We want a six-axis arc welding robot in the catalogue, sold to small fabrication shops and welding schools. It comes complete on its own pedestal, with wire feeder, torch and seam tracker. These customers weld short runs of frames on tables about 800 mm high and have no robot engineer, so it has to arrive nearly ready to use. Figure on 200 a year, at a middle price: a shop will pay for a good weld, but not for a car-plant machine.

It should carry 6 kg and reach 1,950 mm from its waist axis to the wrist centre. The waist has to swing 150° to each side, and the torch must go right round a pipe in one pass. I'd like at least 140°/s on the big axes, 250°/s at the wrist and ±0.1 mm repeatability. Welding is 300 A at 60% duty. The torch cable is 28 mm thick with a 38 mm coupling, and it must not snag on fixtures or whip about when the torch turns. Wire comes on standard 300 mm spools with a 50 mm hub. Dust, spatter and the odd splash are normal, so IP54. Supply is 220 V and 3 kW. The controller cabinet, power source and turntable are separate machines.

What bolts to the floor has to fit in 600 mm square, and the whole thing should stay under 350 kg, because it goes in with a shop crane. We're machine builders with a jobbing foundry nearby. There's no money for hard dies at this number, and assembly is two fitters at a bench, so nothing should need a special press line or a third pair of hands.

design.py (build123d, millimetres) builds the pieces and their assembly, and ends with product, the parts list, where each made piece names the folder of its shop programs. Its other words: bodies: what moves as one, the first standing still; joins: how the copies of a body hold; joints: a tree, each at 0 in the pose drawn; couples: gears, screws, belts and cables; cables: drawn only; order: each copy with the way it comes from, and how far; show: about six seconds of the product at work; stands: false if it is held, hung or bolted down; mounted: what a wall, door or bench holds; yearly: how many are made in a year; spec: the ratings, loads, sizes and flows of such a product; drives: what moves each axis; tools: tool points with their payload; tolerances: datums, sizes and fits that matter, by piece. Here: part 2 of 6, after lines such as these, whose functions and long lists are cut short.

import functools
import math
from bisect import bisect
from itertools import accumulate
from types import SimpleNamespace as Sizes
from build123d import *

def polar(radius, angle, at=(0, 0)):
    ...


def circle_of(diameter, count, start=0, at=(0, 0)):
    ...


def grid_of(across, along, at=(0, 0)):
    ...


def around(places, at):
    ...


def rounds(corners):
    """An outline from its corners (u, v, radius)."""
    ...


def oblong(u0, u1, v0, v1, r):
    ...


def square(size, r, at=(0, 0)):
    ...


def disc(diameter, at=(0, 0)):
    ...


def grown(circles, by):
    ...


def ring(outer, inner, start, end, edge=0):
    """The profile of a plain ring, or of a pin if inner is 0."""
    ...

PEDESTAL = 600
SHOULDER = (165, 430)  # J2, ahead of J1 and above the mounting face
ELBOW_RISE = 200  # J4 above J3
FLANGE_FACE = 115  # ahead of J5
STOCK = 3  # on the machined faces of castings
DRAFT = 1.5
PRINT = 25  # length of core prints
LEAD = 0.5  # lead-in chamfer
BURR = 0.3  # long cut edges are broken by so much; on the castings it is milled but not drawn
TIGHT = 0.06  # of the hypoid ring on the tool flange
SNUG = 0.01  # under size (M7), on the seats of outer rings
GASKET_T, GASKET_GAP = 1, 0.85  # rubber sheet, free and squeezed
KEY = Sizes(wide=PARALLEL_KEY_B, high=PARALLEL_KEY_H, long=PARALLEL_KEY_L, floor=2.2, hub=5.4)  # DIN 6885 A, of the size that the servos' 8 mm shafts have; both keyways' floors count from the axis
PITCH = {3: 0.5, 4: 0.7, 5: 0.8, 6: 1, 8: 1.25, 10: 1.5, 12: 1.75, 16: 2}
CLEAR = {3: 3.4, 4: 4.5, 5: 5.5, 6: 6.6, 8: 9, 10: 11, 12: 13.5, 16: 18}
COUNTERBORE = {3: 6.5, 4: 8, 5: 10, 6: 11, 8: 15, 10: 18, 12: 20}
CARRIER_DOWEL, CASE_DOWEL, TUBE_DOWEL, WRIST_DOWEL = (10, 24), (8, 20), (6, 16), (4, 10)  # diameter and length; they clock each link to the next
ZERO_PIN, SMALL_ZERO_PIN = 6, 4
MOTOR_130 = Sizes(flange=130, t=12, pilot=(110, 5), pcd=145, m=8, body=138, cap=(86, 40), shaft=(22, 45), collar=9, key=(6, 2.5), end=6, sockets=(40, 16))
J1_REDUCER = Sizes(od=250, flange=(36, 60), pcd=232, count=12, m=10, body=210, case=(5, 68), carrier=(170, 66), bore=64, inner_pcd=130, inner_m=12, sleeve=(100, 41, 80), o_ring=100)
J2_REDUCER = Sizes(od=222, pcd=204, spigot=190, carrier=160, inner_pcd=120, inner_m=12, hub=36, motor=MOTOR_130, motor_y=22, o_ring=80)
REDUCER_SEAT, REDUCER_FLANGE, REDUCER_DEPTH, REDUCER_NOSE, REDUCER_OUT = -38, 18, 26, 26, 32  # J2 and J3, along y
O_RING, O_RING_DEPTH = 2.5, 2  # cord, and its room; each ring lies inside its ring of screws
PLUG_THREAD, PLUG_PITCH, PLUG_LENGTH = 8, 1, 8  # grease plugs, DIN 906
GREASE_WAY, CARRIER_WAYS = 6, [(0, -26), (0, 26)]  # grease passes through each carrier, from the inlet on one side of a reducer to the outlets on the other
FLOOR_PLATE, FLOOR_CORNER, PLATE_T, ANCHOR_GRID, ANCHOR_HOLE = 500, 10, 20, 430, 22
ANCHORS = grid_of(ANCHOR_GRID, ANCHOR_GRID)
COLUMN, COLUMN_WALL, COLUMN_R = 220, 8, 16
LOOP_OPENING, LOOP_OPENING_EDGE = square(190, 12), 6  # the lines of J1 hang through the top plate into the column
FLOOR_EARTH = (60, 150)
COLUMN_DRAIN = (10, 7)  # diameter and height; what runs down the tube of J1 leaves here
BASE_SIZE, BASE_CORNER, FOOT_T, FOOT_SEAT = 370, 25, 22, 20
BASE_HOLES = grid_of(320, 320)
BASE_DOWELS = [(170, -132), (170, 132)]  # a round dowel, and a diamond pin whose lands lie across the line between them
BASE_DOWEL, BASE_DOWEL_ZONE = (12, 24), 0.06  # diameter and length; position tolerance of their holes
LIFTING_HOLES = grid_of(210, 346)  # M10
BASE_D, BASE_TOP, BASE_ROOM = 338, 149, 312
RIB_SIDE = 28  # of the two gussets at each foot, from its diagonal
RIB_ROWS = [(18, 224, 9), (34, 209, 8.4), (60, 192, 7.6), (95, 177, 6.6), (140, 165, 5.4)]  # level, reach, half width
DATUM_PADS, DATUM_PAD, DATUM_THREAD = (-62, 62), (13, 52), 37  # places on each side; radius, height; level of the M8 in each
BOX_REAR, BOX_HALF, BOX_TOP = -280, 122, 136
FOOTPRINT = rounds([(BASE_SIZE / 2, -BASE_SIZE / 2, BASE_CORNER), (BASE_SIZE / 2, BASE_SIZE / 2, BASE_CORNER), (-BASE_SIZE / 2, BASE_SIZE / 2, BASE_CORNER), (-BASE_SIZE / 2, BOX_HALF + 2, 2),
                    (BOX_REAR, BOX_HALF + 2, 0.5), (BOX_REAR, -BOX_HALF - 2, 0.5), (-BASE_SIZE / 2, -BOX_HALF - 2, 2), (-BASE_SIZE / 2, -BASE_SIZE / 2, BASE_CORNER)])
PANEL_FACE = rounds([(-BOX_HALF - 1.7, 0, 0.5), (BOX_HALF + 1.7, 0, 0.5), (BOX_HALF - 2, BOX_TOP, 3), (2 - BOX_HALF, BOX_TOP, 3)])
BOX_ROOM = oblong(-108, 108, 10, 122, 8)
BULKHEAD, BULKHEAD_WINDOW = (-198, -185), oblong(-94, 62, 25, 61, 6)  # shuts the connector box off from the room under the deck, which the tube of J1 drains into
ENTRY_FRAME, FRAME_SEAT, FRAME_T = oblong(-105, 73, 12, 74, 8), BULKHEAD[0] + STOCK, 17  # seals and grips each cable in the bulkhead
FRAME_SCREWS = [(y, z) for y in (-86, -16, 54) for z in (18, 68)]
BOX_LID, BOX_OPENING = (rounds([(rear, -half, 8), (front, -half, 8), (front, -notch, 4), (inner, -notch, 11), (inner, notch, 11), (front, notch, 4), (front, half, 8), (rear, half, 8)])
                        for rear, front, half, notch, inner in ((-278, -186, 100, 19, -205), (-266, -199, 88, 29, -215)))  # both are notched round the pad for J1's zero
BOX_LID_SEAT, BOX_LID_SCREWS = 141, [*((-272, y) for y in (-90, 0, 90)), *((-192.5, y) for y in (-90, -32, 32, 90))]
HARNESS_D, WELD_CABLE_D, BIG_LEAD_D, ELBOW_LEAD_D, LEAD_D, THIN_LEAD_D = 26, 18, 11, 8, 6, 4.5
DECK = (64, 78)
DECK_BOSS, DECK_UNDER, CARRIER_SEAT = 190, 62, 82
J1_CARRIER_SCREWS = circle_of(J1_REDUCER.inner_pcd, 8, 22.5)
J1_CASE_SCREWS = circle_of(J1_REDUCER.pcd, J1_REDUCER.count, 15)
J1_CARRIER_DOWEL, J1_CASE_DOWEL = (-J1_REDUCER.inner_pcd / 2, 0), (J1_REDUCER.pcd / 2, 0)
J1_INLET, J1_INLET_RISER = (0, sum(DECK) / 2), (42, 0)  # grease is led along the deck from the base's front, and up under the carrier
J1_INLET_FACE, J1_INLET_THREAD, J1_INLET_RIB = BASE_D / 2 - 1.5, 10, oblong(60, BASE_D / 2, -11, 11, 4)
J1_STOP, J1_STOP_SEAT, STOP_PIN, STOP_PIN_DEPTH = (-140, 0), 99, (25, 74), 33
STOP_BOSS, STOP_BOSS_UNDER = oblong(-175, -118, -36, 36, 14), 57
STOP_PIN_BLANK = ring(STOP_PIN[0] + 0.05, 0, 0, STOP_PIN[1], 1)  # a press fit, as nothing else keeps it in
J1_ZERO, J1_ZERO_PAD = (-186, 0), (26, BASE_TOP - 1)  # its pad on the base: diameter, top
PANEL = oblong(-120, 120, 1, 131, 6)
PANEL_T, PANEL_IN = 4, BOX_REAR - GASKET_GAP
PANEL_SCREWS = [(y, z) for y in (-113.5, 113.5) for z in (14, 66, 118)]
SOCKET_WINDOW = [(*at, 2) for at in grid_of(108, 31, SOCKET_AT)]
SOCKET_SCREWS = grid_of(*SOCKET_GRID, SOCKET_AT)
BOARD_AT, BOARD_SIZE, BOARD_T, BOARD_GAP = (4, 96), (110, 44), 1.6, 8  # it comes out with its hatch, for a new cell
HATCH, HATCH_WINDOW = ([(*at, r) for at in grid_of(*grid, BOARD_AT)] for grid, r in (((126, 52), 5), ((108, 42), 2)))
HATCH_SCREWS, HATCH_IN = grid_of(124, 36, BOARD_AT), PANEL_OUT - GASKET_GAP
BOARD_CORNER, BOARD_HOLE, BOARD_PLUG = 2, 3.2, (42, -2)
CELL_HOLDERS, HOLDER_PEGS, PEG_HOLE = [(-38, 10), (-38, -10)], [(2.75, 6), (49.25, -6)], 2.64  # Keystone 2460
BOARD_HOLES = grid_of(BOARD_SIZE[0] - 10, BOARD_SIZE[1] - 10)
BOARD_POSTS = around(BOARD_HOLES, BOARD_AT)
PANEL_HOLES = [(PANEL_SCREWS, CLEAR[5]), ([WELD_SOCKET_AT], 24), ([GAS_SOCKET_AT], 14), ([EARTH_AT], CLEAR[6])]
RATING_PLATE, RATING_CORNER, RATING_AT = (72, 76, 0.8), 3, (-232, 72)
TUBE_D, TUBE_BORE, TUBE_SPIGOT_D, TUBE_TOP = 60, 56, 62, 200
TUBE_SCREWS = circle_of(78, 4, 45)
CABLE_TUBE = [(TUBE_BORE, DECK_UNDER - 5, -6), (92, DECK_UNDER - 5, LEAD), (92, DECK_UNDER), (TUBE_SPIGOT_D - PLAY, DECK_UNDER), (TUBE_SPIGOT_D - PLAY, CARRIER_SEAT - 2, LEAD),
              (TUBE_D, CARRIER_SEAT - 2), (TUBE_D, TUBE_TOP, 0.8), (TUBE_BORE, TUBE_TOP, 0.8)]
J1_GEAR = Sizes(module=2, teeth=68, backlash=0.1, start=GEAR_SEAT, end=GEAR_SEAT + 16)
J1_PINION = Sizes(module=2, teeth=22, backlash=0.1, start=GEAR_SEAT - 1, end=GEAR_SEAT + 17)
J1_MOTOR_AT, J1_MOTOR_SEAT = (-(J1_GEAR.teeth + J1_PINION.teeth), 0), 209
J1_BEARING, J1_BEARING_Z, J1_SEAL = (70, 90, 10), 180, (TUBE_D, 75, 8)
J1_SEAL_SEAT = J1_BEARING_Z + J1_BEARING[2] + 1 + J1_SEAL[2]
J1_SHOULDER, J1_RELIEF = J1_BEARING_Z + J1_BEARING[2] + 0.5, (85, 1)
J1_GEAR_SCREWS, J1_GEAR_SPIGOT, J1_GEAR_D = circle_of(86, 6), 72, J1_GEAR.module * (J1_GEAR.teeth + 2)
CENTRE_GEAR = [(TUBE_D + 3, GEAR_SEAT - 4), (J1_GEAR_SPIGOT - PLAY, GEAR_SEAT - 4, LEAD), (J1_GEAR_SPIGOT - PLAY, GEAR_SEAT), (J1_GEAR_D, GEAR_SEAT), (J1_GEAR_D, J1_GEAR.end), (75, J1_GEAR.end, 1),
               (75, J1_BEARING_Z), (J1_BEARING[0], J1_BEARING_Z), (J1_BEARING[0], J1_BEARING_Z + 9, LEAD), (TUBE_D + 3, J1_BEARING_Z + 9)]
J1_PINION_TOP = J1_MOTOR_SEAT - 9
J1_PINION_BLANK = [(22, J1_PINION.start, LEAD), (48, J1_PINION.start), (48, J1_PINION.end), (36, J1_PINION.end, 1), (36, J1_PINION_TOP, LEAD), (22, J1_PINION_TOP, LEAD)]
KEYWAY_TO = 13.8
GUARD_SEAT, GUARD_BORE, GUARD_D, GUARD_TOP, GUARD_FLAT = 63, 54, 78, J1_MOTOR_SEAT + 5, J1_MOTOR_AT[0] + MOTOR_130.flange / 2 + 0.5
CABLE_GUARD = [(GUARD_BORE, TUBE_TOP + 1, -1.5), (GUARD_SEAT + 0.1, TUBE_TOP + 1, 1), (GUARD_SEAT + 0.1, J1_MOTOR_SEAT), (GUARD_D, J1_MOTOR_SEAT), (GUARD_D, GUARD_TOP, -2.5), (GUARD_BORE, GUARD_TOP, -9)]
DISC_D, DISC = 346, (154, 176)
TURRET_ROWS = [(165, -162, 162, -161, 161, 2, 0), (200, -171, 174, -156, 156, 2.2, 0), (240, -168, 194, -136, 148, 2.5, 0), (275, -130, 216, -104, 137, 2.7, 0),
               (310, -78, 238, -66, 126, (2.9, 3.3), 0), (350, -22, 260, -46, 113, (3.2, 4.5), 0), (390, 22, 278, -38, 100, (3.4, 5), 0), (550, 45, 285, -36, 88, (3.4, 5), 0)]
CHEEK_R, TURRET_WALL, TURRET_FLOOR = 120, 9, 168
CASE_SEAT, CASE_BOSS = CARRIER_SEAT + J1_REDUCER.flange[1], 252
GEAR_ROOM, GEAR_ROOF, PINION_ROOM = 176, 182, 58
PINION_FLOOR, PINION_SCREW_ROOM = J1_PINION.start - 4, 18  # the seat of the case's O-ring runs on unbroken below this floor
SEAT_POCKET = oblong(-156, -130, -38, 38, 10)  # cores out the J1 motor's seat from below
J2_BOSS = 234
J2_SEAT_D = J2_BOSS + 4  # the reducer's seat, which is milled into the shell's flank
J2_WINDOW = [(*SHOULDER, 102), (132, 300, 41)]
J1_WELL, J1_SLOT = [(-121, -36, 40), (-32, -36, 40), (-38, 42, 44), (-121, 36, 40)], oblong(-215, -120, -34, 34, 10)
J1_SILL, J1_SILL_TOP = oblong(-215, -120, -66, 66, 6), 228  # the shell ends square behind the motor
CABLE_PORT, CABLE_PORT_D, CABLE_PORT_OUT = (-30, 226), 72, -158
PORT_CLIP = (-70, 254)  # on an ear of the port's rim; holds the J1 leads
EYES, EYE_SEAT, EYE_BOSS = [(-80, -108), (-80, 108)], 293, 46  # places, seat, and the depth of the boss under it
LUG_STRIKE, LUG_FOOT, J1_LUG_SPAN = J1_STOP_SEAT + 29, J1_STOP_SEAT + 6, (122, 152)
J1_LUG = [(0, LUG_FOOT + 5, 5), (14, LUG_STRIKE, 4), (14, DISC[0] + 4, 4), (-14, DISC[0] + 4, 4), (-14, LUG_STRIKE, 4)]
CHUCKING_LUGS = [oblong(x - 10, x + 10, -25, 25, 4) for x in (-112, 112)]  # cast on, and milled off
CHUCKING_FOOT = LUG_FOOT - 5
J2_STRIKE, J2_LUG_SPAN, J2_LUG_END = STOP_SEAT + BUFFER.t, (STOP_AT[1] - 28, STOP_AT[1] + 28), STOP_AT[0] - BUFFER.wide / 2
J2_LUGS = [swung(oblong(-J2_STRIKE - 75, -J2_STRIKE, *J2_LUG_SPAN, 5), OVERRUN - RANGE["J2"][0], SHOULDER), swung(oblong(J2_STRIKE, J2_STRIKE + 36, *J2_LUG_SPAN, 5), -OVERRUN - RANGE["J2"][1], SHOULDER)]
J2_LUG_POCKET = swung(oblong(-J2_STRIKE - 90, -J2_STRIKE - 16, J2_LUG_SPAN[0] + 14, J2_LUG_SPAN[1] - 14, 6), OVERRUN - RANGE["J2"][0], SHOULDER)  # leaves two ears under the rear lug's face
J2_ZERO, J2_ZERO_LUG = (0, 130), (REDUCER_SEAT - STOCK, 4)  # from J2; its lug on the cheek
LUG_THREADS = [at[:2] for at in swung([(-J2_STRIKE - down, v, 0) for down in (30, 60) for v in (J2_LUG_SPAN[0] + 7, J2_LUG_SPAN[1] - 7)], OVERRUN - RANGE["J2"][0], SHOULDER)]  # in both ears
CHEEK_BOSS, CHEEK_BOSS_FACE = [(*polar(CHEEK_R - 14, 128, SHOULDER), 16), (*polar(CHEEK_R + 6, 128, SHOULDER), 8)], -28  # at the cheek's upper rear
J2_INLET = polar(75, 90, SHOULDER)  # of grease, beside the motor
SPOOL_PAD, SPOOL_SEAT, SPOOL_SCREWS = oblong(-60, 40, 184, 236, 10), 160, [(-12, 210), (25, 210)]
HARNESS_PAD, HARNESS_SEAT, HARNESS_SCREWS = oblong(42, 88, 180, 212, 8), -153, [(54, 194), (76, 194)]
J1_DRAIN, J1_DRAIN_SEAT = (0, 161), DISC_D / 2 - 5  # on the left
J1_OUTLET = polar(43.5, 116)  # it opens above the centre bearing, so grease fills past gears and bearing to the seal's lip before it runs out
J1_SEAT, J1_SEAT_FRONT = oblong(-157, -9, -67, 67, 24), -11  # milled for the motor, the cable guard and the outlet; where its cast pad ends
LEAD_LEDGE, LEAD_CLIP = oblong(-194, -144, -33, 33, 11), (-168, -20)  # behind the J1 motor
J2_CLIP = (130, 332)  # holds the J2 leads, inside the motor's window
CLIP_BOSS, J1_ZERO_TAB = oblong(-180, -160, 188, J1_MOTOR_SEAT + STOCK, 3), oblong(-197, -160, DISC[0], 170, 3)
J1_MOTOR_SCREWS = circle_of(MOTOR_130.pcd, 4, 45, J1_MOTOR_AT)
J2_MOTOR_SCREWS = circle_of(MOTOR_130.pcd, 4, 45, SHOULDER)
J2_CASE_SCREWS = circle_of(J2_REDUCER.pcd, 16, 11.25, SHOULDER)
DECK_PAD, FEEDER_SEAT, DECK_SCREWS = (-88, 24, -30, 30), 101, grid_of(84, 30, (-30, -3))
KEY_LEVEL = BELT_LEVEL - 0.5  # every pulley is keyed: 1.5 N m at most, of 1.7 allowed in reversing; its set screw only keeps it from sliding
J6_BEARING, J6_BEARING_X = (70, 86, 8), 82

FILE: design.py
TOOL_FLANGE = [(50, 46, 1), (55, 46, LEAD), (55, 66), (60 + TIGHT, 66, LEAD), (60 + TIGHT, J6_BEARING_X), (70, J6_BEARING_X, LEAD), (70, J6_BEARING_X + 8), (75, J6_BEARING_X + 8, LEAD),
               (75, FLANGE_FACE, LEAD), (50, FLANGE_FACE, LEAD)]
TOOL_SCREWS, TOOL_DOWEL = circle_of(62, 6, 30), (31, 0)
J6_ZERO = (74, 107.5)  # along the right side of the wrist and of the flange

# ---------------------------------------------------------------- brackets and welding kit
HARNESS_BRACKET, HARNESS_BRACKET_AT = Sizes(long=100, short=32, wide=40, corner=5, t=6, bend=6), (65, 214)
BRACKET_CLIPS = [(78, 15, HARNESS_D), (20, 0, WELD_CABLE_D)]  # screw, from the turret's face; angle outward, towards the loop at J2; cable
SPOOL_FOOT_T, POST, POST_X, POST_SPAN = 8, (40, 3, 4), -50, (190, 392)  # side, wall, corner
SPOOL_AT, SPOOL_TILT, SPOOL_REACH = (-105, 445), 25, 235
SPOOL_FACE, HEAD_T = SPOOL_SEAT + SPOOL_FOOT_T + POST[0], 6
SPOOL_FOOT = oblong(-76, 40, 184, 236, 10)
SPOOL_SHELF, SHELF_TOP = oblong(-162, -24, SPOOL_FACE - 58, SPOOL_FACE, 3), POST_SPAN[1] + HEAD_T
SPOOL_HEAD, GUSSETS_X = oblong(-160, -26, SHELF_TOP, SHELF_TOP + 90, 2), (-157, -35)
SPOOL_GUSSET = rounds([(SPOOL_FACE - y, SHELF_TOP + z, 1) for y, z in ((56, 0), (HEAD_T, 0), (HEAD_T, 88), (16, 88), (56, 28))])
HEAD_SCREW_REACH = (-34, 34)  # from the hub, along the arm
HEAD_SCREWS = [polar(reach, 180 - SPOOL_TILT, SPOOL_AT) for reach in HEAD_SCREW_REACH]
SPOOL_ARM = Sizes(long=290, short=90, wide=70, corner=6, t=8, bend=12)
SPOOL_HUB, SPOOL_COVER, CONDUIT_RISE = (50, 109, 104), (340, 118, 2), 66  # hub for 300 x 103 spools, EN ISO 544: diameter, length, flange
FEEDER_SIDES = (-41, 30)  # the arm's horn swings past on the right
FEEDER_PLATE, FEEDER_PLATE_T, FEEDER_SCREWS = oblong(-212, 24, *FEEDER_SIDES, 8), 6, grid_of(46, 34, (-173, -14))
# The feeder is at welding potential. It stands on a laminate plate, and its screws come from below through insulating bushes; the spool's hub and the conduit's coupling insulate the wire.
INSULATOR, INSULATOR_T, INSULATING_BUSH = oblong(-212, -94, *FEEDER_SIDES, 8), 6, Sizes(bore=6.2, d=10, length=11, collar=18, t=3)
FEEDER_PLATE_HOLES = [(DECK_SCREWS, CLEAR[8]), (FEEDER_SCREWS, INSULATING_BUSH.d + 0.4)]
INSULATOR_SEAT = FEEDER_SEAT + FEEDER_PLATE_T
FEEDER_FOOT, FEEDER_FOOT_T = INSULATOR_SEAT + INSULATOR_T, 12
FEED_DRIVE, FEED_ROLL_D = (-116, ELBOW_RISE - 19), 38
FEED_ROLLS = grid_of(64, FEED_ROLL_D, (FEED_DRIVE[0], ELBOW_RISE))
FEEDER_GEARBOX, FEEDER_TILT, FEEDER_INLET, FEEDER_OUTLET = (-122, 174), 30, -236, 26
POWER_PIN, COUPLING, CONDUIT_BOOT = (24, 20), (38, 60), (24, 15, 110)  # diameters and lengths
TORCH_BODY, NECK_D, NECK_BEND, NECK_ANGLE, NECK_R, NOZZLE = 200, 18, 292, 34, 50, (34, 112)  # along the flange's axis; the nozzle's ends past the bend
CLAMP_X, CLAMP, CLAMP_HOLES = 255, (30, 42, 16.5), (-13, 13)  # DIN 3015-1, group 2
TRACKER_AT, TRACKER, TRACKER_PLATE_T = (308, 107), (130, 44, 72), 6
SHIELD_REACH = 68  # past the tracker's case; it ends 25 short of the nozzle's mouth
TRACKER_SCREWS = [polar(reach, -NECK_ANGLE, polar(20, -90 - NECK_ANGLE, TRACKER_AT)) for reach in (-14, 14)]
CLAMP_SCREWS = [(CLAMP_X, z) for z in CLAMP_HOLES]
TRACKER_PLATE = [(*CLAMP_SCREWS[0], 9), (*TRACKER_SCREWS[1], 9), (*TRACKER_SCREWS[0], 9), (*CLAMP_SCREWS[1], 9)]


# ---------------------------------------------------------------- sketch and feature helpers


def point(axis, level, u=0, v=0):
    return Vector({"X": (level, u, v), "Y": (u, level, v), "Z": (u, v, level)}[axis[-1]])


def sign(side):
    return -1 if side[0] == "-" else 1


def planes(side, level, places):
    """Work planes at these places that look toward a side such as "-Y"."""
    return [Plane(point(side, level, *at), x_dir=point(side, 0, 1, 0), z_dir=point(side, sign(side))) for at in places]


def arcs(circles, grow=0):
    """Start, middle and end of each arc of the outline that wraps these circles."""
    circles = grown(circles, grow)
    normals = [math.degrees(math.atan2(b[1] - a[1], b[0] - a[0]) - math.acos((a[2] - b[2]) / math.dist(a[:2], b[:2]))) for a, b in zip(circles, circles[1:] + circles)]
    sweeps = [(out - into) % math.copysign(360, c[2]) for c, into, out in zip(circles, normals[-1:] + normals, normals)]
    return [[polar(c[2], out - sweep * part, c) for part in (1, 0.5, 0)] for c, out, sweep in zip(circles, normals, sweeps)]


def outline(axis, level, circles, grow=0):
    """The sketch of that outline, across an axis."""
    if len(circles) == 1:
        return Face(Wire.make_circle(circles[0][2] + grow, planes(axis[-1], level, [circles[0][:2]])[0]))
    bends = [[point(axis, level, *p) for p in arc] for arc in arcs(circles, grow)]
    return Face(Wire([edge for arc, after in zip(bends, bends[1:] + bends) for edge in (Edge.make_three_point_arc(*arc), Edge.make_line(arc[2], after[0]))]))


def prism(axis, start, end, circles, draft=0, edge=0, grow=0):
    """An outline extruded from start to end; it narrows by the draft, and its far edge is rounded."""
    near = outline(axis, start, circles, grow)
    if draft:
        far = outline(axis, end, circles, grow - abs(end - start) * math.tan(math.radians(draft)))
        solid = Solid.make_loft([near.outer_wire(), far.outer_wire()], ruled=True)
    else:
        solid = Solid.extrude(near, point(axis, end - start))
    if edge:
        solid = solid.fillet(edge, [e for e in solid.edges() if all(abs(e.position_at(t).dot(point(axis, 1)) - end) < 1e-3 for t in (0, 0.5, 1))])
    return solid


def pad(*sizes, mode=Mode.ADD, **more):
    add(prism(*sizes, **more), mode=mode)


def hollow(*sizes, **more):
    add(prism(*sizes, **more), mode=Mode.SUBTRACT)


def parted(circles, low, high, edge=0, axis="Y"):
    """An outline that is drawn from the mould's parting to both sides."""
    return prism(axis, 0, low, circles, DRAFT, edge) + prism(axis, 0, high, circles, DRAFT, edge)


def drafted_ends(solid, rear, front):
    """Cuts a body to length along x, with draft to both sides of y = 0."""
    return solid & parted(oblong(rear, front, -400, 400, 10), -200, 200)


def chamfered(profile):
    """The corners (diameter, level) of a turned profile; a third size on a corner is its chamfer, or, if negative, the radius of a square corner."""
    corners = []
    for before, corner, after in zip(profile[-1:] + profile, profile, profile[1:] + profile):
        for d, level, *_ in (before, after) if len(corner) > 2 else ():
            part = abs(corner[2]) / math.hypot((d - corner[0]) / 2, level - corner[1])
            corners.append((corner[0] + (d - corner[0]) * part, corner[1] + (level - corner[1]) * part))
        corners += [corner] * (len(corner) == 2)
    return corners


def spun(profile, axis="Z", at=(0, 0)):
    place = lambda d, level: point(axis, level, at[0] + d / 2, at[1])
    radii = {corner[:2]: -corner[2] for corner in profile if len(corner) > 2 and corner[2] < 0}
    half = Face(Wire.make_polygon([place(*corner) for corner in chamfered([corner[:2] if corner[:2] in radii else corner for corner in profile])]))
    for corner, radius in radii.items():
        half = half.fillet_2d(radius, half.vertices().sort_by_distance(place(*corner))[:1])
    return Solid.revolve(half, 360, Axis(point(axis, 0, *at), point(axis, 1)))


def turn(profile, axis="Z", at=(0, 0), mode=Mode.ADD):
    add(spun(profile, axis, at), mode=mode)


def gear_teeth(gear):
    """Involute teeth, 20 deg, on the blank that is being built; the first tooth stands on +x."""
    pitch, angle = gear.module * gear.teeth / 2, math.radians(20)
    base, root, tip = pitch * math.cos(angle), pitch - 1.25 * gear.module, pitch + gear.module

    def half(r):
        roll = math.acos(min(base / r, 1))
        return math.degrees((math.pi * gear.module / 2 - gear.backlash) / pitch / 2 + math.tan(angle) - angle - math.tan(roll) + roll)

    low, step = base if base > root + gear.module / 2 else root, 360 / gear.teeth
    radii = [low, (2 * low + tip) / 3, tip + 0.02]
    with BuildSketch(Plane.XY.offset(gear.start - 0.01)) as gaps:
        with BuildLine():
            one, other = [polar(r, half(r)) for r in radii], [polar(r, step - half(r)) for r in radii]
            ThreePointArc(*one)
            Polyline(one[2], polar(tip + gear.module, step / 2), other[2])
            ThreePointArc(*other)
            Polyline(other[0], *[polar(root, a) for a in (step - half(low), half(low)) if root < low], one[0])
        make_face()
        fillet([v for v in gaps.vertices() if math.hypot(v.X, v.Y) < root + 0.01], 0.35 * gear.module)
    gap = Solid.extrude(gaps.sketch.face(), (0, 0, gear.end - gear.start + 0.02))
    add([gap.rotate(Axis.Z, step * k) for k in range(gear.teeth)], mode=Mode.SUBTRACT)


def flat_sketch(edge, *holes, windows=()):
    """holes: (places, diameter); windows: outlines."""
    with BuildSketch() as flat:
        add(outline("Z", 0, edge))
        for window in windows:
            add(outline("Z", 0, window), mode=Mode.SUBTRACT)
        for places, d in holes:
            with Locations(*places):
                Circle(d / 2, mode=Mode.SUBTRACT)
    return flat.sketch


def gasket(edge, opening, screws, m):
    with BuildPart() as sheet:
        extrude(flat_sketch(edge, (screws, CLEAR[m]), windows=[opening]), amount=GASKET_T)
    return sheet.part


def angle_section(size):
    """A bent plate: its long leg lies on z = 0 toward -x, and its short leg stands at x = 0."""
    with BuildSketch(Plane.XZ) as section:
        Polygon((-size.long, 0), (0, 0), (0, size.short), (-size.t, size.short), (-size.t, size.t), (-size.long, size.t), align=None)
        fillet(section.vertices().sort_by_distance((-size.t, size.t, 0))[0], size.bend)
        fillet(section.vertices().sort_by_distance((0, 0, 0))[0], size.bend + size.t)
    return section.sketch


# ---------------------------------------------------------------- machined features
# Each is cut from one side ("+Z", "-Y", ...) at a level along that axis, and is noted in CUTS for the piece's program.
CUTS = []


def note(kind, name, side, level, **sizes):
    CUTS.append(Sizes(kind=kind, name=name, side=side, level=level, **sizes))


def sink(side, level, places, profile):
    with Locations(*planes(side, level, places)):
        add(spun(profile), mode=Mode.SUBTRACT)


def drill_point(d, depth, angle=140):
    return [(d, -depth), (0, -depth - d / 2 / math.tan(math.radians(angle / 2)))]


def faced(name, side, level):
    note("face", name, side, level)
    split(bisect_by=planes(side, level, [(0, 0)])[0], keep=Keep.BOTTOM)


def recess(name, side, level, circles, height, lead=0):
    """A flat floor at level, cleared to a height above it; lead chamfers a round mouth."""
    note("recess", name, side, level, circles=circles, height=height, lead=lead)
    if len(circles) > 1:
        return hollow(side, level, level + sign(side) * height, circles)
    d = 2 * circles[0][2]
    mouth = [(d, height - lead), (d + 2 * lead, height)] if lead else [(d, height)]
    sink(side, level, [circles[0][:2]], [(0, 0), (d, 0), *mouth, (0, height)])


def profiled(name, side, level, circles, height):
    """All that lies outside an outline is cleared, from level to a height above it."""
    note("profile", name, side, level, circles=circles, height=height)
    span = level, level + sign(side) * height
    add(prism(side, *span, disc(2400)) - prism(side, *span, circles), mode=Mode.SUBTRACT)


def bored(name, side, mouth, floor, d, at=(0, 0), lead=LEAD):
    recess(name, side, floor, disc(d, at), abs(mouth - floor), lead)


def line_bored(name, side, mouth, end, d, at):
    """A roughed bore is finished through the one before it, in the same holding."""
    note("line", name, side, end, mouth=mouth, d=d, at=at)
    hollow(side, mouth, end, disc(d, at))


def bevelled(name, side, level, edge):
    """A plate's face is chamfered round its outline."""
    note("bevel", name, side, level, circles=edge, size=LEAD)
    chamfer(faces().sort_by(Axis((0, 0, 0), point(side, sign(side))))[-1].outer_wire().edges(), LEAD)


def mouth_rounded(name, side, level, opening, radius):
    """The edge of the opening in a plate's face is rounded."""
    note("mouth", name, side, level, circles=opening, radius=radius)
    fillet(faces().sort_by(Axis((0, 0, 0), point(side, sign(side))))[-1].inner_wires()[0].edges(), radius)


def deburred(name, side, level, edge):
    note("bevel", name, side, level, circles=edge, size=BURR)


def countersunk(name, side, level, places, d, depth):
    """A drilled hole with a chamfered mouth."""
    note("sink", name, side, level, places=places, d=d, depth=depth, size=LEAD)
    sink(side, level, places, [(0, 0), (d + 2 * LEAD, 0), (d, -LEAD), *drill_point(d, depth)])


def spot_faced(name, side, level, places, d, height):
    note("spot", name, side, level, places=places, d=d, height=height)
    sink(side, level, places, ring(d, 0, 0, height))


def drilled(name, side, level, places, d, depth, angle=140):
    note("drill", name, side, level, places=places, d=d, depth=depth)
    sink(side, level, places, [(0, 0), (d, 0), *drill_point(d, depth, angle)])


def reamed(name, side, level, places, d, depth):
    note("ream", name, side, level, places=places, d=d, depth=depth)
    pilot = round(d - 0.2, 1)
    sink(side, level, places, [(0, 0), (d + 0.6, 0), (d, -0.3), (d, -depth), (pilot, -depth), *drill_point(pilot, depth + 0.5)])


def tapped(name, side, level, places, m, depth, pitch=None, hole=0):
    pitch = pitch or PITCH[m]
    hole = max(hole, depth + 2 * pitch)
    note("tap", name, side, level, places=places, d=m, depth=depth, pitch=pitch, hole=hole)
    sink(side, level, places, [(0, 0), (m, 0), (m, -depth), (m - pitch, -depth), *drill_point(m - pitch, hole)])


def dowel_hole(name, side, level, at, size, slip=False):
    """For half of a dowel; where it is a slip fit, the hole is deeper."""
    reamed(name, side, level, [at], size[0], size[1] / 2 + slip)


def keyway():
    """Under a wrist pulley, on the +x side of its shaft."""
    ends = [(0, KEY_LEVEL + way * (KEY.long - KEY.wide) / 2, KEY.wide / 2) for way in (-1, 1)]
    note("slot", "keyway", "+X", KEY.floor, circles=ends, height=KEY.high)
    hollow("X", KEY.floor, KEY.floor + KEY.high, ends)


def grease_port(side, level, at, hole):
    spot_faced("grease port", side, level, [at], 11, 2 * STOCK)
    tapped("grease port", side, level, [at], PLUG_THREAD, PLUG_LENGTH + 5, PLUG_PITCH, hole)


# ---------------------------------------------------------------- sculpted bodies
def section(x, y0, y1, z0, z1, n, mid, slope, side):
    """The outline across X at x: y0 to y1 wide at height mid, z0 to z1 high. n: 2 an ellipse, 3 full, 6 nearly square; (above, below) if they differ. Both halves lean in from mid by slope, the draft."""
    y, half, edges = (y0 + y1) / 2, (y1 - y0) / 2, []
    for high, power in zip((z1 - mid, z0 - mid), n if isinstance(n, tuple) else (n, n)):
        if abs(high) < 1e-6:
            edges.append(Edge.make_line((x, y1, mid), (x, y0, mid)))
            continue
        lean = min(slope * abs(high), 0.6 * half)
        turns = [k * math.pi / 400 for k in range(401)]
        rise = [abs(math.sin(t)) ** (2 / power) if 0 < k < 400 else 0 for k, t in enumerate(turns)]
        fine = [Vector(x, y + (half - lean * r) * math.copysign(abs(math.cos(t)) ** (2 / power), math.cos(t)), mid + high * r) for t, r in zip(turns, rise)]
        run = [0, *accumulate((b - a).length for a, b in zip(fine, fine[1:]))]
        spots = [(bisect(run, s := run[-1] * k / 12) - 1, s) for k in range(1, 12)]
        points = [fine[0], *(fine[i] + (fine[i + 1] - fine[i]) * ((s - run[i]) / (run[i + 1] - run[i])) for i, s in spots), fine[-1]]
        ways = [Vector(0, -lean, way * high).normalized() * (run[-1] / 12) for way in (1, -1)]
        edges.append(Edge.make_spline(points, ways, parameters=list(range(13)), scale=False))
    return Wire([edges[side < 0], Edge.make_line((x, y0, mid), (x, y1, mid))] if side else edges)


def rounded(s, depth, how):
    """Rows that close the end s over depth: a "dome", a barrel about "y" or "z" (which narrows at its tip, for draft), or "flat" with an edge of that radius."""
    x, y0, y1, z0, z1, n, mid = s
    y, out = (y0 + y1) / 2, []
    for f in (0.12, 0.2, 0.3, 0.4, 0.5, 0.6, 0.7, 0.8, 0.87, 0.93, 0.97, 0.99, 1):
        fy, fz = {"dome": (f, f), "y": (1, f), "z": (f, 1 - (1 - f) ** 4 * 1.3), "flat": (1, 1)}[how]
        edge = abs(depth) * (1 - f) * (how == "flat")
        out.append((x + depth * (1 - math.sqrt(1 - f * f)), y + (y0 - y) * fy + edge, y + (y1 - y) * fy - edge, mid + (z0 - mid) * fz + edge, mid + (z1 - mid) * fz - edge, n, mid))
    return out


def even(rows):
    """Rows at even steps, on curves that pass through the given ones and never overshoot them: a loft through uneven sections bulges."""
    flat = [(*r[:5], *(r[5] if isinstance(r[5], tuple) else (r[5], r[5])), r[6]) for r in rows]
    steps = [math.hypot(b[0] - a[0], max(abs(v - u) for u, v in zip(a[1:5], b[1:5]))) for a, b in zip(flat, flat[1:])]
    rates = [[(v - u) / h for u, v in zip(a, b)] for a, b, h in zip(flat, flat[1:], steps)]
    slopes = [rates[0], *([2 * p * q / (p + q) if p * q > 0 else 0 for p, q in zip(a, b)] for a, b in zip(rates, rates[1:])), rates[-1]]
    out, count = [], min(max(round(sum(steps) / 15), 20), 40)
    for i in range(count):
        s, k = i * sum(steps) / (count - 1), 0
        while k < len(steps) - 1 and s > steps[k]:
            s, k = s - steps[k], k + 1
        t, h = s / steps[k], steps[k]
        r = [(1 + 2 * t) * (1 - t) ** 2 * a + t * (1 - t) ** 2 * h * p + t * t * (3 - 2 * t) * b + t * t * (t - 1) * h * q for a, b, p, q in zip(flat[k], flat[k + 1], slopes[k], slopes[k + 1])]
        out.append((*r[:5], (r[5], r[6]), r[7]))
    return out


def laid(rows, wall, start, end, past):
    rows = [(*r[:5], r[5] if len(r) > 5 else 2.5, r[6] if len(r) > 6 else (r[3] + r[4]) / 2) for r in rows]
    if wall:
        slope = lambda k, i: (rows[min(k + 1, len(rows) - 1)][i] - rows[max(k - 1, 0)][i]) / (rows[min(k + 1, len(rows) - 1)][0] - rows[max(k - 1, 0)][0])
        rows = [(r[0], *(r[i] + wall * math.hypot(1, slope(k, i)) * (1 if i % 2 else -1) for i in range(1, 5)), *r[5:]) for k, r in enumerate(rows)]
    for way, how in ((1, start), (-1, end)):
        first, rest = (rows[0], rows[1:]) if way > 0 else (rows[-1], rows[-2::-1])
        first = (first[0] + way * (wall if how else -past * bool(wall)), *first[1:])
        rows = ((rounded(first, way * max(how[0] - wall, 1), how[1]) if how else [first]) + rest)[::way]
    return even(rows)


def body(rows, wall=0.0, start=None, end=None, side=0, past=1.0, draft=1.5, at=Plane.XY):
    """A smooth solid along X through rows (x, y0, y1, z0, z1, n, mid); n and mid may be left off; mid = z0 (a flat bottom) is for solid bodies with square or dome ends only.
    start, end: (depth, "dome", "y", "z" or "flat") closes that end inside the first or last x, round or with an edge radius, and the next row lies further in than depth; None cuts it square and leaves it open.
    With wall: the room inside, which runs past an open end. side: 1 or -1 gives only what lies above or below mid; a room then reaches 1 past it, so that a half shell is the one less the other. at: where X, Y and Z lie."""
    rows = [(*r[:6], r[6] - side * bool(wall)) for r in laid(rows, wall, start, end, past)]
    near = [(rows[max(k - 1, 0)], rows[min(k + 1, len(rows) - 1)]) for k in range(len(rows))]
    steep = [min(math.hypot(1, max(abs(b[1] - a[1]), abs(b[2] - a[2])) / (b[0] - a[0])), 4) for a, b in near]
    return Solid.make_loft([at * section(*r, math.tan(math.radians(draft)) * s, side) for r, s in zip(rows, steep)])


# ---------------------------------------------------------------- pedestal and base
def make_floor_plate():
    with BuildPart() as plate:
        with BuildSketch():
            RectangleRounded(FLOOR_PLATE, FLOOR_PLATE, FLOOR_CORNER)
        extrude(amount=PLATE_T)
        bevelled("top face", "+Z", PLATE_T, square(FLOOR_PLATE, FLOOR_CORNER))
        countersunk("anchor holes", "+Z", PLATE_T, ANCHORS, ANCHOR_HOLE, PLATE_T + 1)
        tapped("earth stud", "+Z", PLATE_T, [FLOOR_EARTH], 6, 14)
    return plate.part


def make_column():
    with BuildPart() as column:
        with BuildSketch():
            RectangleRounded(COLUMN, COLUMN, COLUMN_R)
            RectangleRounded(COLUMN - 2 * COLUMN_WALL, COLUMN - 2 * COLUMN_WALL, COLUMN_R - COLUMN_WALL, mode=Mode.SUBTRACT)
        extrude(amount=PEDESTAL - 2 * PLATE_T)
        drilled("drain", "-X", -COLUMN / 2, [(0, COLUMN_DRAIN[1])], COLUMN_DRAIN[0], COLUMN_WALL + 1)
    return column.part


def make_top_plate():
    with BuildPart() as plate:
        with BuildSketch():
            RectangleRounded(BASE_SIZE, BASE_SIZE, BASE_CORNER)
            add(outline("Z", 0, LOOP_OPENING), mode=Mode.SUBTRACT)
        extrude(amount=PLATE_T)
        for name, side, level in (("top face", "+Z", PLATE_T), ("underside", "-Z", 0)):
            bevelled(name, side, level, square(BASE_SIZE, BASE_CORNER))
            mouth_rounded("the edge of the cable opening", side, level, LOOP_OPENING, LOOP_OPENING_EDGE)
        countersunk("lower mouths of the threads", "-Z", 0, BASE_HOLES, 16, 1)
        tapped("base screws", "+Z", PLATE_T, BASE_HOLES, 16, PLATE_T + 4)
        reamed("base dowels", "+Z", PLATE_T, BASE_DOWELS, BASE_DOWEL[0], BASE_DOWEL[1] / 2)
    return plate.part


@functools.cache
def base_skin():
    gussets = [Solid.make_loft([outline("Z", z, [(130, side, r), (reach - r, side, r)]).outer_wire() for z, reach, r in RIB_ROWS]) for side in (-RIB_SIDE, RIB_SIDE)]
    with BuildPart() as skin:
        pad("Z", -STOCK, BASE_TOP, disc(BASE_D), DRAFT, 4)
        pad("Z", -STOCK, FOOT_T, square(BASE_SIZE, BASE_CORNER), DRAFT, 3)
        fillet(skin.edges().filter_by_position(Axis.Z, FOOT_T - 0.1, FOOT_T + 0.1).sort_by(SortBy.LENGTH)[-1], 6)
        pad("Z", -STOCK, BOX_TOP, oblong(BOX_REAR - 2 * STOCK, -90, -BOX_HALF - 2, BOX_HALF + 2, 8), DRAFT, 3)
        for angle in range(45, 360, 90):
            add([gusset.rotate(Axis.Z, angle) for gusset in gussets])
        for x in DATUM_PADS:
            pad("Z", 0, DATUM_PAD[1], [(x, y * (BASE_SIZE / 2 - DATUM_PAD[0] - 5), DATUM_PAD[0]) for y in (-1, 1)], DRAFT, 3)
        pad("Z", BOX_TOP - 1, J1_ZERO_PAD[1], disc(J1_ZERO_PAD[0], J1_ZERO), DRAFT, 2)
        pad("Z", BOX_TOP - 1, BOX_LID_SEAT + STOCK, BOX_LID, DRAFT, grow=1)
    return skin.part

@functools.cache
def base_cores():
    with BuildPart() as under:  # cable room below the deck, and its way out through the box
        pad("X", BOX_REAR - PRINT, -100, BOX_ROOM)
        hollow("X", *BULKHEAD, grown(BOX_ROOM, 1))
        pad("X", *BULKHEAD, BULKHEAD_WINDOW)
        hollow("Z", DECK[0], BASE_TOP, disc(BASE_D - 6))
        pad("Z", -STOCK, DECK[0], disc(BASE_ROOM + 4), DRAFT, 5)
        hollow("Z", DECK[0] + 1, DECK_UNDER - STOCK, disc(DECK_BOSS - 20), 10)
        hollow("Z", DECK[0] + 1, DECK_UNDER - 2, J1_INLET_RIB, 10)
        hollow("Z", DECK[0] + 1, STOP_BOSS_UNDER, STOP_BOSS, 10)
        pad("Z", -STOCK, -STOCK - PRINT, disc(BASE_ROOM + 4), 5)
        pad("Z", -STOCK, BOX_TOP - 8, oblong(BOX_REAR - PRINT - 10, BOX_REAR - STOCK, -BOX_HALF + 6, BOX_HALF - 6, 8), DRAFT)
        add(base_skin() - prism("X", BOX_REAR - PRINT, -100, BOX_ROOM) & prism("X", BOX_REAR - PRINT, BOX_REAR, square(400, 5)), mode=Mode.SUBTRACT)
        pad("Z", BOX_TOP - 16, BOX_LID_SEAT + STOCK + PRINT, BOX_OPENING, DRAFT, grow=0.5)
    with BuildPart() as cup:  # room for the reducer
        pad("Z", BASE_TOP, DECK[1], disc(BASE_ROOM), DRAFT, 5)
        hollow("Z", DECK[1] - 1, CARRIER_SEAT + 2 * STOCK, disc(DECK_BOSS), 10)
        hollow("Z", DECK[1] - 1, CARRIER_SEAT, J1_INLET_RIB, 10)
        hollow("Z", DECK[1] - 1, J1_STOP_SEAT + STOCK, STOP_BOSS, DRAFT)
        pad("Z", BASE_TOP, BASE_TOP + PRINT, disc(BASE_ROOM), 5)
        pad("Z", CARRIER_SEAT + 8, DECK_UNDER - STOCK, disc(TUBE_D - 4), DRAFT)
    return [under.part, cup.part]


def make_base():
    with BuildPart() as base:
        add(base_skin())
        add(base_cores(), mode=Mode.SUBTRACT)
        drilled("lifting thread reliefs", "-Z", 0, LIFTING_HOLES, 16, 6, 118)
        tapped("lifting threads", "-Z", 0, LIFTING_HOLES, 10, FOOT_T + 3)
        for side in ("-Y", "+Y"):
            tapped("threads in the pads", side, sign(side) * (BASE_SIZE / 2 - 5), [(x, DATUM_THREAD) for x in DATUM_PADS], 8, 13)
        tapped("grease inlet", "+X", J1_INLET_FACE, [J1_INLET], J1_INLET_THREAD, PLUG_LENGTH + 5, PLUG_PITCH, J1_INLET_FACE - J1_INLET_RISER[0])
        faced("mounting face", "-Z", 0)
        deburred("mounting face", "-Z", 0, FOOTPRINT)
        drilled("base screws", "-Z", 0, BASE_HOLES, CLEAR[16], FOOT_T + 1)
        recess("underside of the deck", "-Z", DECK_UNDER, disc(DECK_BOSS - 32), STOCK + 1)
        bored("O-ring seat", "-Z", DECK_UNDER, DECK_UNDER + O_RING_DEPTH, TUBE_SPIGOT_D + 2 * O_RING + 1.5, lead=0)
        drilled("carrier screws", "-Z", DECK_UNDER, J1_CARRIER_SCREWS, CLEAR[12], 28)
        tapped("cable tube screws", "-Z", DECK_UNDER, TUBE_SCREWS, 5, 10)
        reamed("dowels", "-Z", 0, BASE_DOWELS, BASE_DOWEL[0], BASE_DOWEL[1] / 2 + 1)
        recess("top of the deck", "+Z", CARRIER_SEAT + STOCK, disc(DECK_BOSS + 4), STOCK + 1)
        bored("carrier seat", "+Z", CARRIER_SEAT + STOCK, CARRIER_SEAT, J1_REDUCER.carrier[0])
        bored("cable tube seat", "+Z", CARRIER_SEAT, DECK_UNDER - 1, TUBE_SPIGOT_D)
        dowel_hole("carrier dowel", "+Z", CARRIER_SEAT, J1_CARRIER_DOWEL, CARRIER_DOWEL)
        drilled("grease way", "+Z", CARRIER_SEAT, [J1_INLET_RISER], GREASE_WAY, CARRIER_SEAT - J1_INLET[1] + 3)
        spot_faced("stop seat", "+Z", J1_STOP_SEAT, [J1_STOP], STOP_PIN[0] + 3, STOCK + 1)
        reamed("stop pin", "+Z", J1_STOP_SEAT, [J1_STOP], STOP_PIN[0], STOP_PIN_DEPTH)
        reamed("J1 zero", "+Z", J1_ZERO_PAD[1], [J1_ZERO], ZERO_PIN, 12)
        spot_faced("washer seats", "+Z", FOOT_SEAT, BASE_HOLES, 32, STOCK)
        recess("seat of the box's lid", "+Z", BOX_LID_SEAT, grown(BOX_LID, 3), STOCK + 1)
        deburred("lid's seat", "+Z", BOX_LID_SEAT, grown(BOX_LID, 0.85))
        tapped("lid screws", "+Z", BOX_LID_SEAT, BOX_LID_SCREWS, 4, 10)
        faced("panel face", "-X", BOX_REAR)
        deburred("panel face", "-X", BOX_REAR, PANEL_FACE)
        tapped("panel screws", "-X", BOX_REAR, PANEL_SCREWS, 5, 11)
        recess("seat of the cable entry", "-X", FRAME_SEAT, grown(ENTRY_FRAME, 1), STOCK + 1)
        tapped("cable entry screws", "-X", FRAME_SEAT, FRAME_SCREWS, 5, FRAME_T - 5)
    return base.part


def make_stop_pin():
    with BuildPart() as pin:
        turn(STOP_PIN_BLANK)
    return pin.part


def make_box_lid():
    with BuildPart() as lid:
        extrude(flat_sketch(BOX_LID, (BOX_LID_SCREWS, CLEAR[4])), amount=PANEL_T)
    return lid.part


def make_box_gasket():
    return gasket(BOX_LID, BOX_OPENING, BOX_LID_SCREWS, 4)


def make_connector_panel():
    """Lies in the panel's plane: its x is the base's y, and its y the base's z."""
    with BuildPart() as panel:
        extrude(flat_sketch(PANEL, *PANEL_HOLES, windows=[SOCKET_WINDOW, HATCH_WINDOW]), amount=PANEL_T)
        tapped("socket and hatch screws", "+Z", PANEL_T, SOCKET_SCREWS + HATCH_SCREWS, 4, PANEL_T + 2)
    return panel.part


def make_panel_gasket():
    return gasket(PANEL, BOX_ROOM, PANEL_SCREWS, 5)


def make_battery_hatch():
    with BuildPart() as hatch:
        extrude(flat_sketch(HATCH, (HATCH_SCREWS, CLEAR[4])), amount=PANEL_T)
        tapped("board standoffs", "+Z", PANEL_T, BOARD_POSTS, 3, PANEL_T + 1.5)
    return hatch.part


def make_hatch_gasket():
    return gasket(HATCH, HATCH_WINDOW, HATCH_SCREWS, 4)


def make_battery_board():
    with BuildPart() as board:
        with BuildSketch():
            RectangleRounded(*BOARD_SIZE, BOARD_CORNER)
            with Locations(*BOARD_HOLES):
                Circle(BOARD_HOLE / 2, mode=Mode.SUBTRACT)
            with Locations(*(peg for holder in CELL_HOLDERS for peg in around(HOLDER_PEGS, holder))):
                Circle(PEG_HOLE / 2, mode=Mode.SUBTRACT)
        extrude(amount=BOARD_T)
    return board.part


def make_rating_plate():
    with BuildPart() as plate:
        with BuildSketch():
            RectangleRounded(*RATING_PLATE[:2], RATING_CORNER)
        extrude(amount=RATING_PLATE[2])
    return plate.part


def make_cable_tube():
    with BuildPart() as tube:
        turn(CABLE_TUBE)
        drilled("flange screws", "-Z", DECK_UNDER - 5, TUBE_SCREWS, CLEAR[5], 6)
    return tube.part


def make_cable_guard():
    with BuildPart() as guard:
        turn(CABLE_GUARD)
        recess("way for the motor", "+Z", J1_MOTOR_SEAT - 0.2, oblong(-GUARD_D / 2 - 10, GUARD_FLAT, -GUARD_D / 2 - 6, GUARD_D / 2 + 6, 7), GUARD_TOP - J1_MOTOR_SEAT + 0.2)
    return guard.part


def make_centre_gear():
    with BuildPart() as gear:
        turn(CENTRE_GEAR)
        spot_faced("counterbores", "+Z", J1_GEAR.end - 6, J1_GEAR_SCREWS, COUNTERBORE[5], 7)
        drilled("screws", "+Z", J1_GEAR.end - 6, J1_GEAR_SCREWS, CLEAR[5], 11)
        gear_teeth(J1_GEAR)
    return gear.part


def make_j1_pinion():
    with BuildPart() as pinion:
        turn(J1_PINION_BLANK)
        with BuildSketch(Plane.XY.offset(J1_PINION.start)):  # keyway, DIN 6885
            Rectangle(KEYWAY_TO, MOTOR_130.key[0], align=(Align.MIN, Align.CENTER))
        extrude(amount=J1_PINION_TOP - J1_PINION.start, mode=Mode.SUBTRACT)
        gear_teeth(J1_PINION)
    return pinion.part


# ---------------------------------------------------------------- turret and lower arm
UPRIGHT = Plane(origin=(0, 0, 0), x_dir=(0, 0, 1), z_dir=(0, 1, 0))
EDGEWISE = Plane(origin=(0, 0, 0), x_dir=(0, 0, 1), z_dir=(1, 0, 0))


def turret_bosses():
    """What stands both outside the shell and in its room."""
    return [prism("Z", 190, EYE_SEAT + STOCK, [(*at, 31) for at in EYES], 5, 3),
            prism("Y", 0, REDUCER_SEAT - STOCK, disc(J2_BOSS, SHOULDER), DRAFT)]


@functools.cache
def turret_skin():
    with BuildPart() as skin:
        add(body(TURRET_ROWS, end=(CHEEK_R, "z"), at=UPRIGHT) & parted(oblong(-300, 400, 0, TURRET_ROWS[-1][0] - 1.2, 10), -200, 200))  # draft on its crown
        turn([(0, CASE_SEAT - STOCK), (CASE_BOSS, CASE_SEAT - STOCK), (CASE_BOSS, DISC[0]), (DISC_D, DISC[0], 1), (DISC_D, DISC[1] - 4, 2), (DISC_D - 40, DISC[1] + 3), (0, DISC[1] + 3)])
        pad("X", *J1_LUG_SPAN, J1_LUG)
        for lug in CHUCKING_LUGS:
            pad("Z", DISC[0], CHUCKING_FOOT, lug)
        for boss in turret_bosses():
            add(boss)
        pad("Y", 0, CABLE_PORT_OUT, [(*CABLE_PORT, CABLE_PORT_D / 2 + 15), (*PORT_CLIP, 19)], DRAFT, 6)
        add(prism("Y", -30, J2_LUG_END, J2_LUGS[0], DRAFT, 2, 2) - prism("Y", J2_LUG_END, -30, J2_LUG_POCKET, DRAFT))
        pad("Y", -30, J2_LUG_END, J2_LUGS[1], DRAFT, 2, 2)
        add(parted([(SHOULDER[0], SHOULDER[1] + CHEEK_R - 10, 18), (*around([J2_ZERO], SHOULDER)[0], 10)], *J2_ZERO_LUG, 1))
        add(parted(J1_ZERO_TAB, -12, 12, 2))
        add(parted(CHEEK_BOSS, CHEEK_BOSS_FACE, J2_ZERO_LUG[1], 1))
        add(parted(CLIP_BOSS, LEAD_CLIP[1] - 11, 12, 2))
        pad("Y", 0, SPOOL_SEAT + STOCK, SPOOL_PAD, DRAFT, grow=4)
        pad("Y", 0, HARNESS_SEAT - STOCK, HARNESS_PAD, DRAFT, grow=4)
    return skin.part


@functools.cache
def turret_cores():
    with BuildPart() as gears:  # J1 gear chamber
        turn([(0, CASE_SEAT - PRINT), (J1_REDUCER.body - 2 * STOCK, CASE_SEAT - PRINT), (J1_REDUCER.body - 2 * STOCK, CASE_SEAT + 8), (GEAR_ROOM, CASE_SEAT + 8),
              (GEAR_ROOM - 2, GEAR_ROOF, 5), (TUBE_D - 2, GEAR_ROOF), (TUBE_D - 2, J1_MOTOR_SEAT + STOCK), (0, J1_MOTOR_SEAT + STOCK)])
        pad("Z", PINION_FLOOR, GEAR_ROOF, disc(PINION_ROOM, J1_MOTOR_AT))
        pad("Z", CASE_SEAT + 8, PINION_FLOOR, disc(PINION_SCREW_ROOM, J1_MOTOR_AT))
        pad("Z", DISC[0] - 2, GEAR_ROOF + 10, SEAT_POCKET, 3, 4)
        pad("Z", GEAR_ROOF, J1_MOTOR_SEAT + STOCK, disc(PINION_ROOM - 12, J1_MOTOR_AT))
    with BuildPart() as shoulder:  # J2 reducer's room
        turn([(0, REDUCER_SEAT - PRINT), (J2_REDUCER.spigot - 3 * STOCK, REDUCER_SEAT - PRINT), (J2_REDUCER.spigot - 2 * STOCK, REDUCER_SEAT + REDUCER_DEPTH - 1), (150, REDUCER_SEAT + REDUCER_DEPTH - 1),
              (110, 2), (42, 2), (42, J2_REDUCER.motor_y + STOCK), (0, J2_REDUCER.motor_y + STOCK)], "Y", SHOULDER)
    with BuildPart() as room:
        add(body(TURRET_ROWS, TURRET_WALL, end=(CHEEK_R, "z"), past=TURRET_ROWS[0][0] - TURRET_FLOOR, at=UPRIGHT))
        hollow("Z", DISC[0], DISC[1] - 2, disc(CASE_BOSS + 6), 0, 3)
        hollow("Z", DISC[0], GEAR_ROOF + 10, disc(GEAR_ROOM + 20), 0, 8)
        hollow("Z", DISC[0], J1_MOTOR_SEAT - STOCK, [(-28, -52, 20), (0, 0, 53), (-28, 52, 20), (-170, 52, 20), (-170, -52, 20)])
        hollow("Z", DISC[0], J1_MOTOR_SEAT + STOCK, oblong(-190, J1_SEAT_FRONT, -71, 71, 20))
        hollow("Y", -100, J2_REDUCER.motor_y + STOCK, disc(J2_BOSS - 4, SHOULDER))
        hollow("Y", -100, REDUCER_SEAT + TURRET_WALL, disc(J2_SEAT_D + 2 * TURRET_WALL, SHOULDER), 0, 8)  # the wall runs on behind the milled seat, into the boss
        for at in EYES:
            hollow("Z", EYE_SEAT - EYE_BOSS, EYE_SEAT + 10, disc(46, at))
        hollow("Y", SPOOL_SEAT, SPOOL_SEAT - 28, SPOOL_PAD)
        hollow("Y", HARNESS_SEAT, HARNESS_SEAT + 22, HARNESS_PAD)
        pad("Y", J2_REDUCER.motor_y + STOCK, 165, J2_WINDOW, DRAFT)
        pad("Z", J1_MOTOR_SEAT + STOCK, 440, J1_WELL, -1)
        pad("Z", J1_MOTOR_SEAT + STOCK, 300, J1_SLOT, -5)
        pad("Z", J1_SILL_TOP, 300, J1_SILL, -5)
        pad("Y", -80, CABLE_PORT_OUT - PRINT, disc(CABLE_PORT_D, CABLE_PORT), DRAFT)
        pad("Y", -80, CABLE_PORT_OUT + 18, [(*CABLE_PORT, 24), (*PORT_CLIP, 10)], DRAFT, 3)  # cores out the port's ear
    return [room.part, gears.part, shoulder.part]


def make_turret():
    pilot = MOTOR_130.pilot[1] + O_RING_DEPTH
    with BuildPart() as turret:
        add(turret_skin())
        for core in turret_cores():
            add(core, mode=Mode.SUBTRACT)
        recess("reducer seat", "-Z", CASE_SEAT, disc(CASE_BOSS + 3), CASE_SEAT - CHUCKING_FOOT + 2)
        bored("reducer spigot", "-Z", CASE_SEAT, CARRIER_SEAT + J1_REDUCER.case[1] + O_RING_DEPTH, J1_REDUCER.body, lead=1)
        bored("centre gear bearing", "-Z", GEAR_ROOF - 1, J1_SHOULDER, J1_BEARING[1] - SNUG, lead=1.5)
        bored("relief for its inner ring", "-Z", J1_SHOULDER, J1_SHOULDER + J1_RELIEF[1], J1_RELIEF[0], lead=0)
        bored("seal seat", "-Z", J1_SHOULDER + J1_RELIEF[1], J1_SEAL_SEAT, J1_SEAL[1])
        bored("seat of the cable guard", "-Z", J1_SEAL_SEAT - 1, J1_MOTOR_SEAT + STOCK + 1, GUARD_SEAT, lead=0)
        tapped("case screws", "-Z", CASE_SEAT, J1_CASE_SCREWS, 10, 19)
        dowel_hole("case dowel", "-Z", CASE_SEAT, J1_CASE_DOWEL, CASE_DOWEL)
        reamed("J1 zero", "-Z", DISC[0], [J1_ZERO], ZERO_PIN, 18)
        recess("J1 motor seat", "+Z", J1_MOTOR_SEAT, J1_SEAT, STOCK + 1)
        bored("J1 motor pilot", "+Z", J1_MOTOR_SEAT, J1_MOTOR_SEAT - pilot, MOTOR_130.pilot[0], J1_MOTOR_AT)
        bored("way for the pinion", "+Z", J1_MOTOR_SEAT - pilot, GEAR_ROOF - 1, PINION_ROOM - 6, J1_MOTOR_AT, 0)
        tapped("J1 motor screws", "+Z", J1_MOTOR_SEAT, J1_MOTOR_SCREWS, 8, 16)
        tapped("grease outlet", "+Z", J1_MOTOR_SEAT, [J1_OUTLET], PLUG_THREAD, PLUG_LENGTH + 2, PLUG_PITCH, J1_MOTOR_SEAT - J1_SHOULDER)
        recess("ledge for the clip", "+Z", J1_MOTOR_SEAT, LEAD_LEDGE, STOCK + 1)
        tapped("clip screw", "+Z", J1_MOTOR_SEAT, [LEAD_CLIP], 6, 9)
        spot_faced("eye bolt seats", "+Z", EYE_SEAT, EYES, 38, STOCK + 1)
        tapped("eye bolts", "+Z", EYE_SEAT, EYES, 16, 31)
        recess("J2 reducer seat", "-Y", REDUCER_SEAT, disc(J2_SEAT_D, SHOULDER), 44)
        bored("J2 reducer spigot", "-Y", REDUCER_SEAT, REDUCER_SEAT + REDUCER_DEPTH + O_RING_DEPTH, J2_REDUCER.spigot, SHOULDER, 1)
        tapped("J2 case screws", "-Y", REDUCER_SEAT, J2_CASE_SCREWS, 8, 20)
        dowel_hole("J2 case dowel", "-Y", REDUCER_SEAT, polar(J2_REDUCER.pcd / 2, 90, SHOULDER), CASE_DOWEL)
        reamed("J2 zero", "-Y", J2_ZERO_LUG[0], around([J2_ZERO], SHOULDER), ZERO_PIN, J2_ZERO_LUG[1] - J2_ZERO_LUG[0] + 2)
        recess("harness bracket seat", "-Y", HARNESS_SEAT, grown(HARNESS_PAD, 3), 10)
        tapped("harness bracket screws", "-Y", HARNESS_SEAT, HARNESS_SCREWS, 6, 12)
        tapped("clip screw at the port", "-Y", CABLE_PORT_OUT, [PORT_CLIP], 6, 9)
        tapped("threads in the lug's ears", "-Y", J2_LUG_END, LUG_THREADS, 5, 10)
        tapped("thread in the cheek's boss", "-Y", CHEEK_BOSS_FACE, [CHEEK_BOSS[1][:2]], 8, 12)
        recess("J2 motor seat", "+Y", J2_REDUCER.motor_y, disc(168, SHOULDER), STOCK + 1)
        bored("J2 motor pilot", "+Y", J2_REDUCER.motor_y, J2_REDUCER.motor_y - pilot, MOTOR_130.pilot[0], SHOULDER)
        tapped("J2 motor screws", "+Y", J2_REDUCER.motor_y, J2_MOTOR_SCREWS, 8, 16)
        tapped("J2 grease inlet", "+Y", J2_REDUCER.motor_y, [J2_INLET], PLUG_THREAD, PLUG_LENGTH + 5, PLUG_PITCH, J2_REDUCER.motor_y - REDUCER_SEAT - REDUCER_DEPTH)
        recess("spool post seat", "+Y", SPOOL_SEAT, grown(SPOOL_PAD, 3), 10)
        tapped("spool post screws", "+Y", SPOOL_SEAT, SPOOL_SCREWS, 10, 20)
        grease_port("+Y", J1_DRAIN_SEAT, J1_DRAIN, J1_DRAIN_SEAT - GEAR_ROOM / 2 + 2)
        spot_faced("seat of the J2 leads' clip", "+Y", J2_REDUCER.motor_y, [(J2_CLIP[0], J2_CLIP[1] - 5)], 32, STOCK + 1)
        tapped("its screw", "+Y", J2_REDUCER.motor_y, [J2_CLIP], 6, 9)
    return turret.part
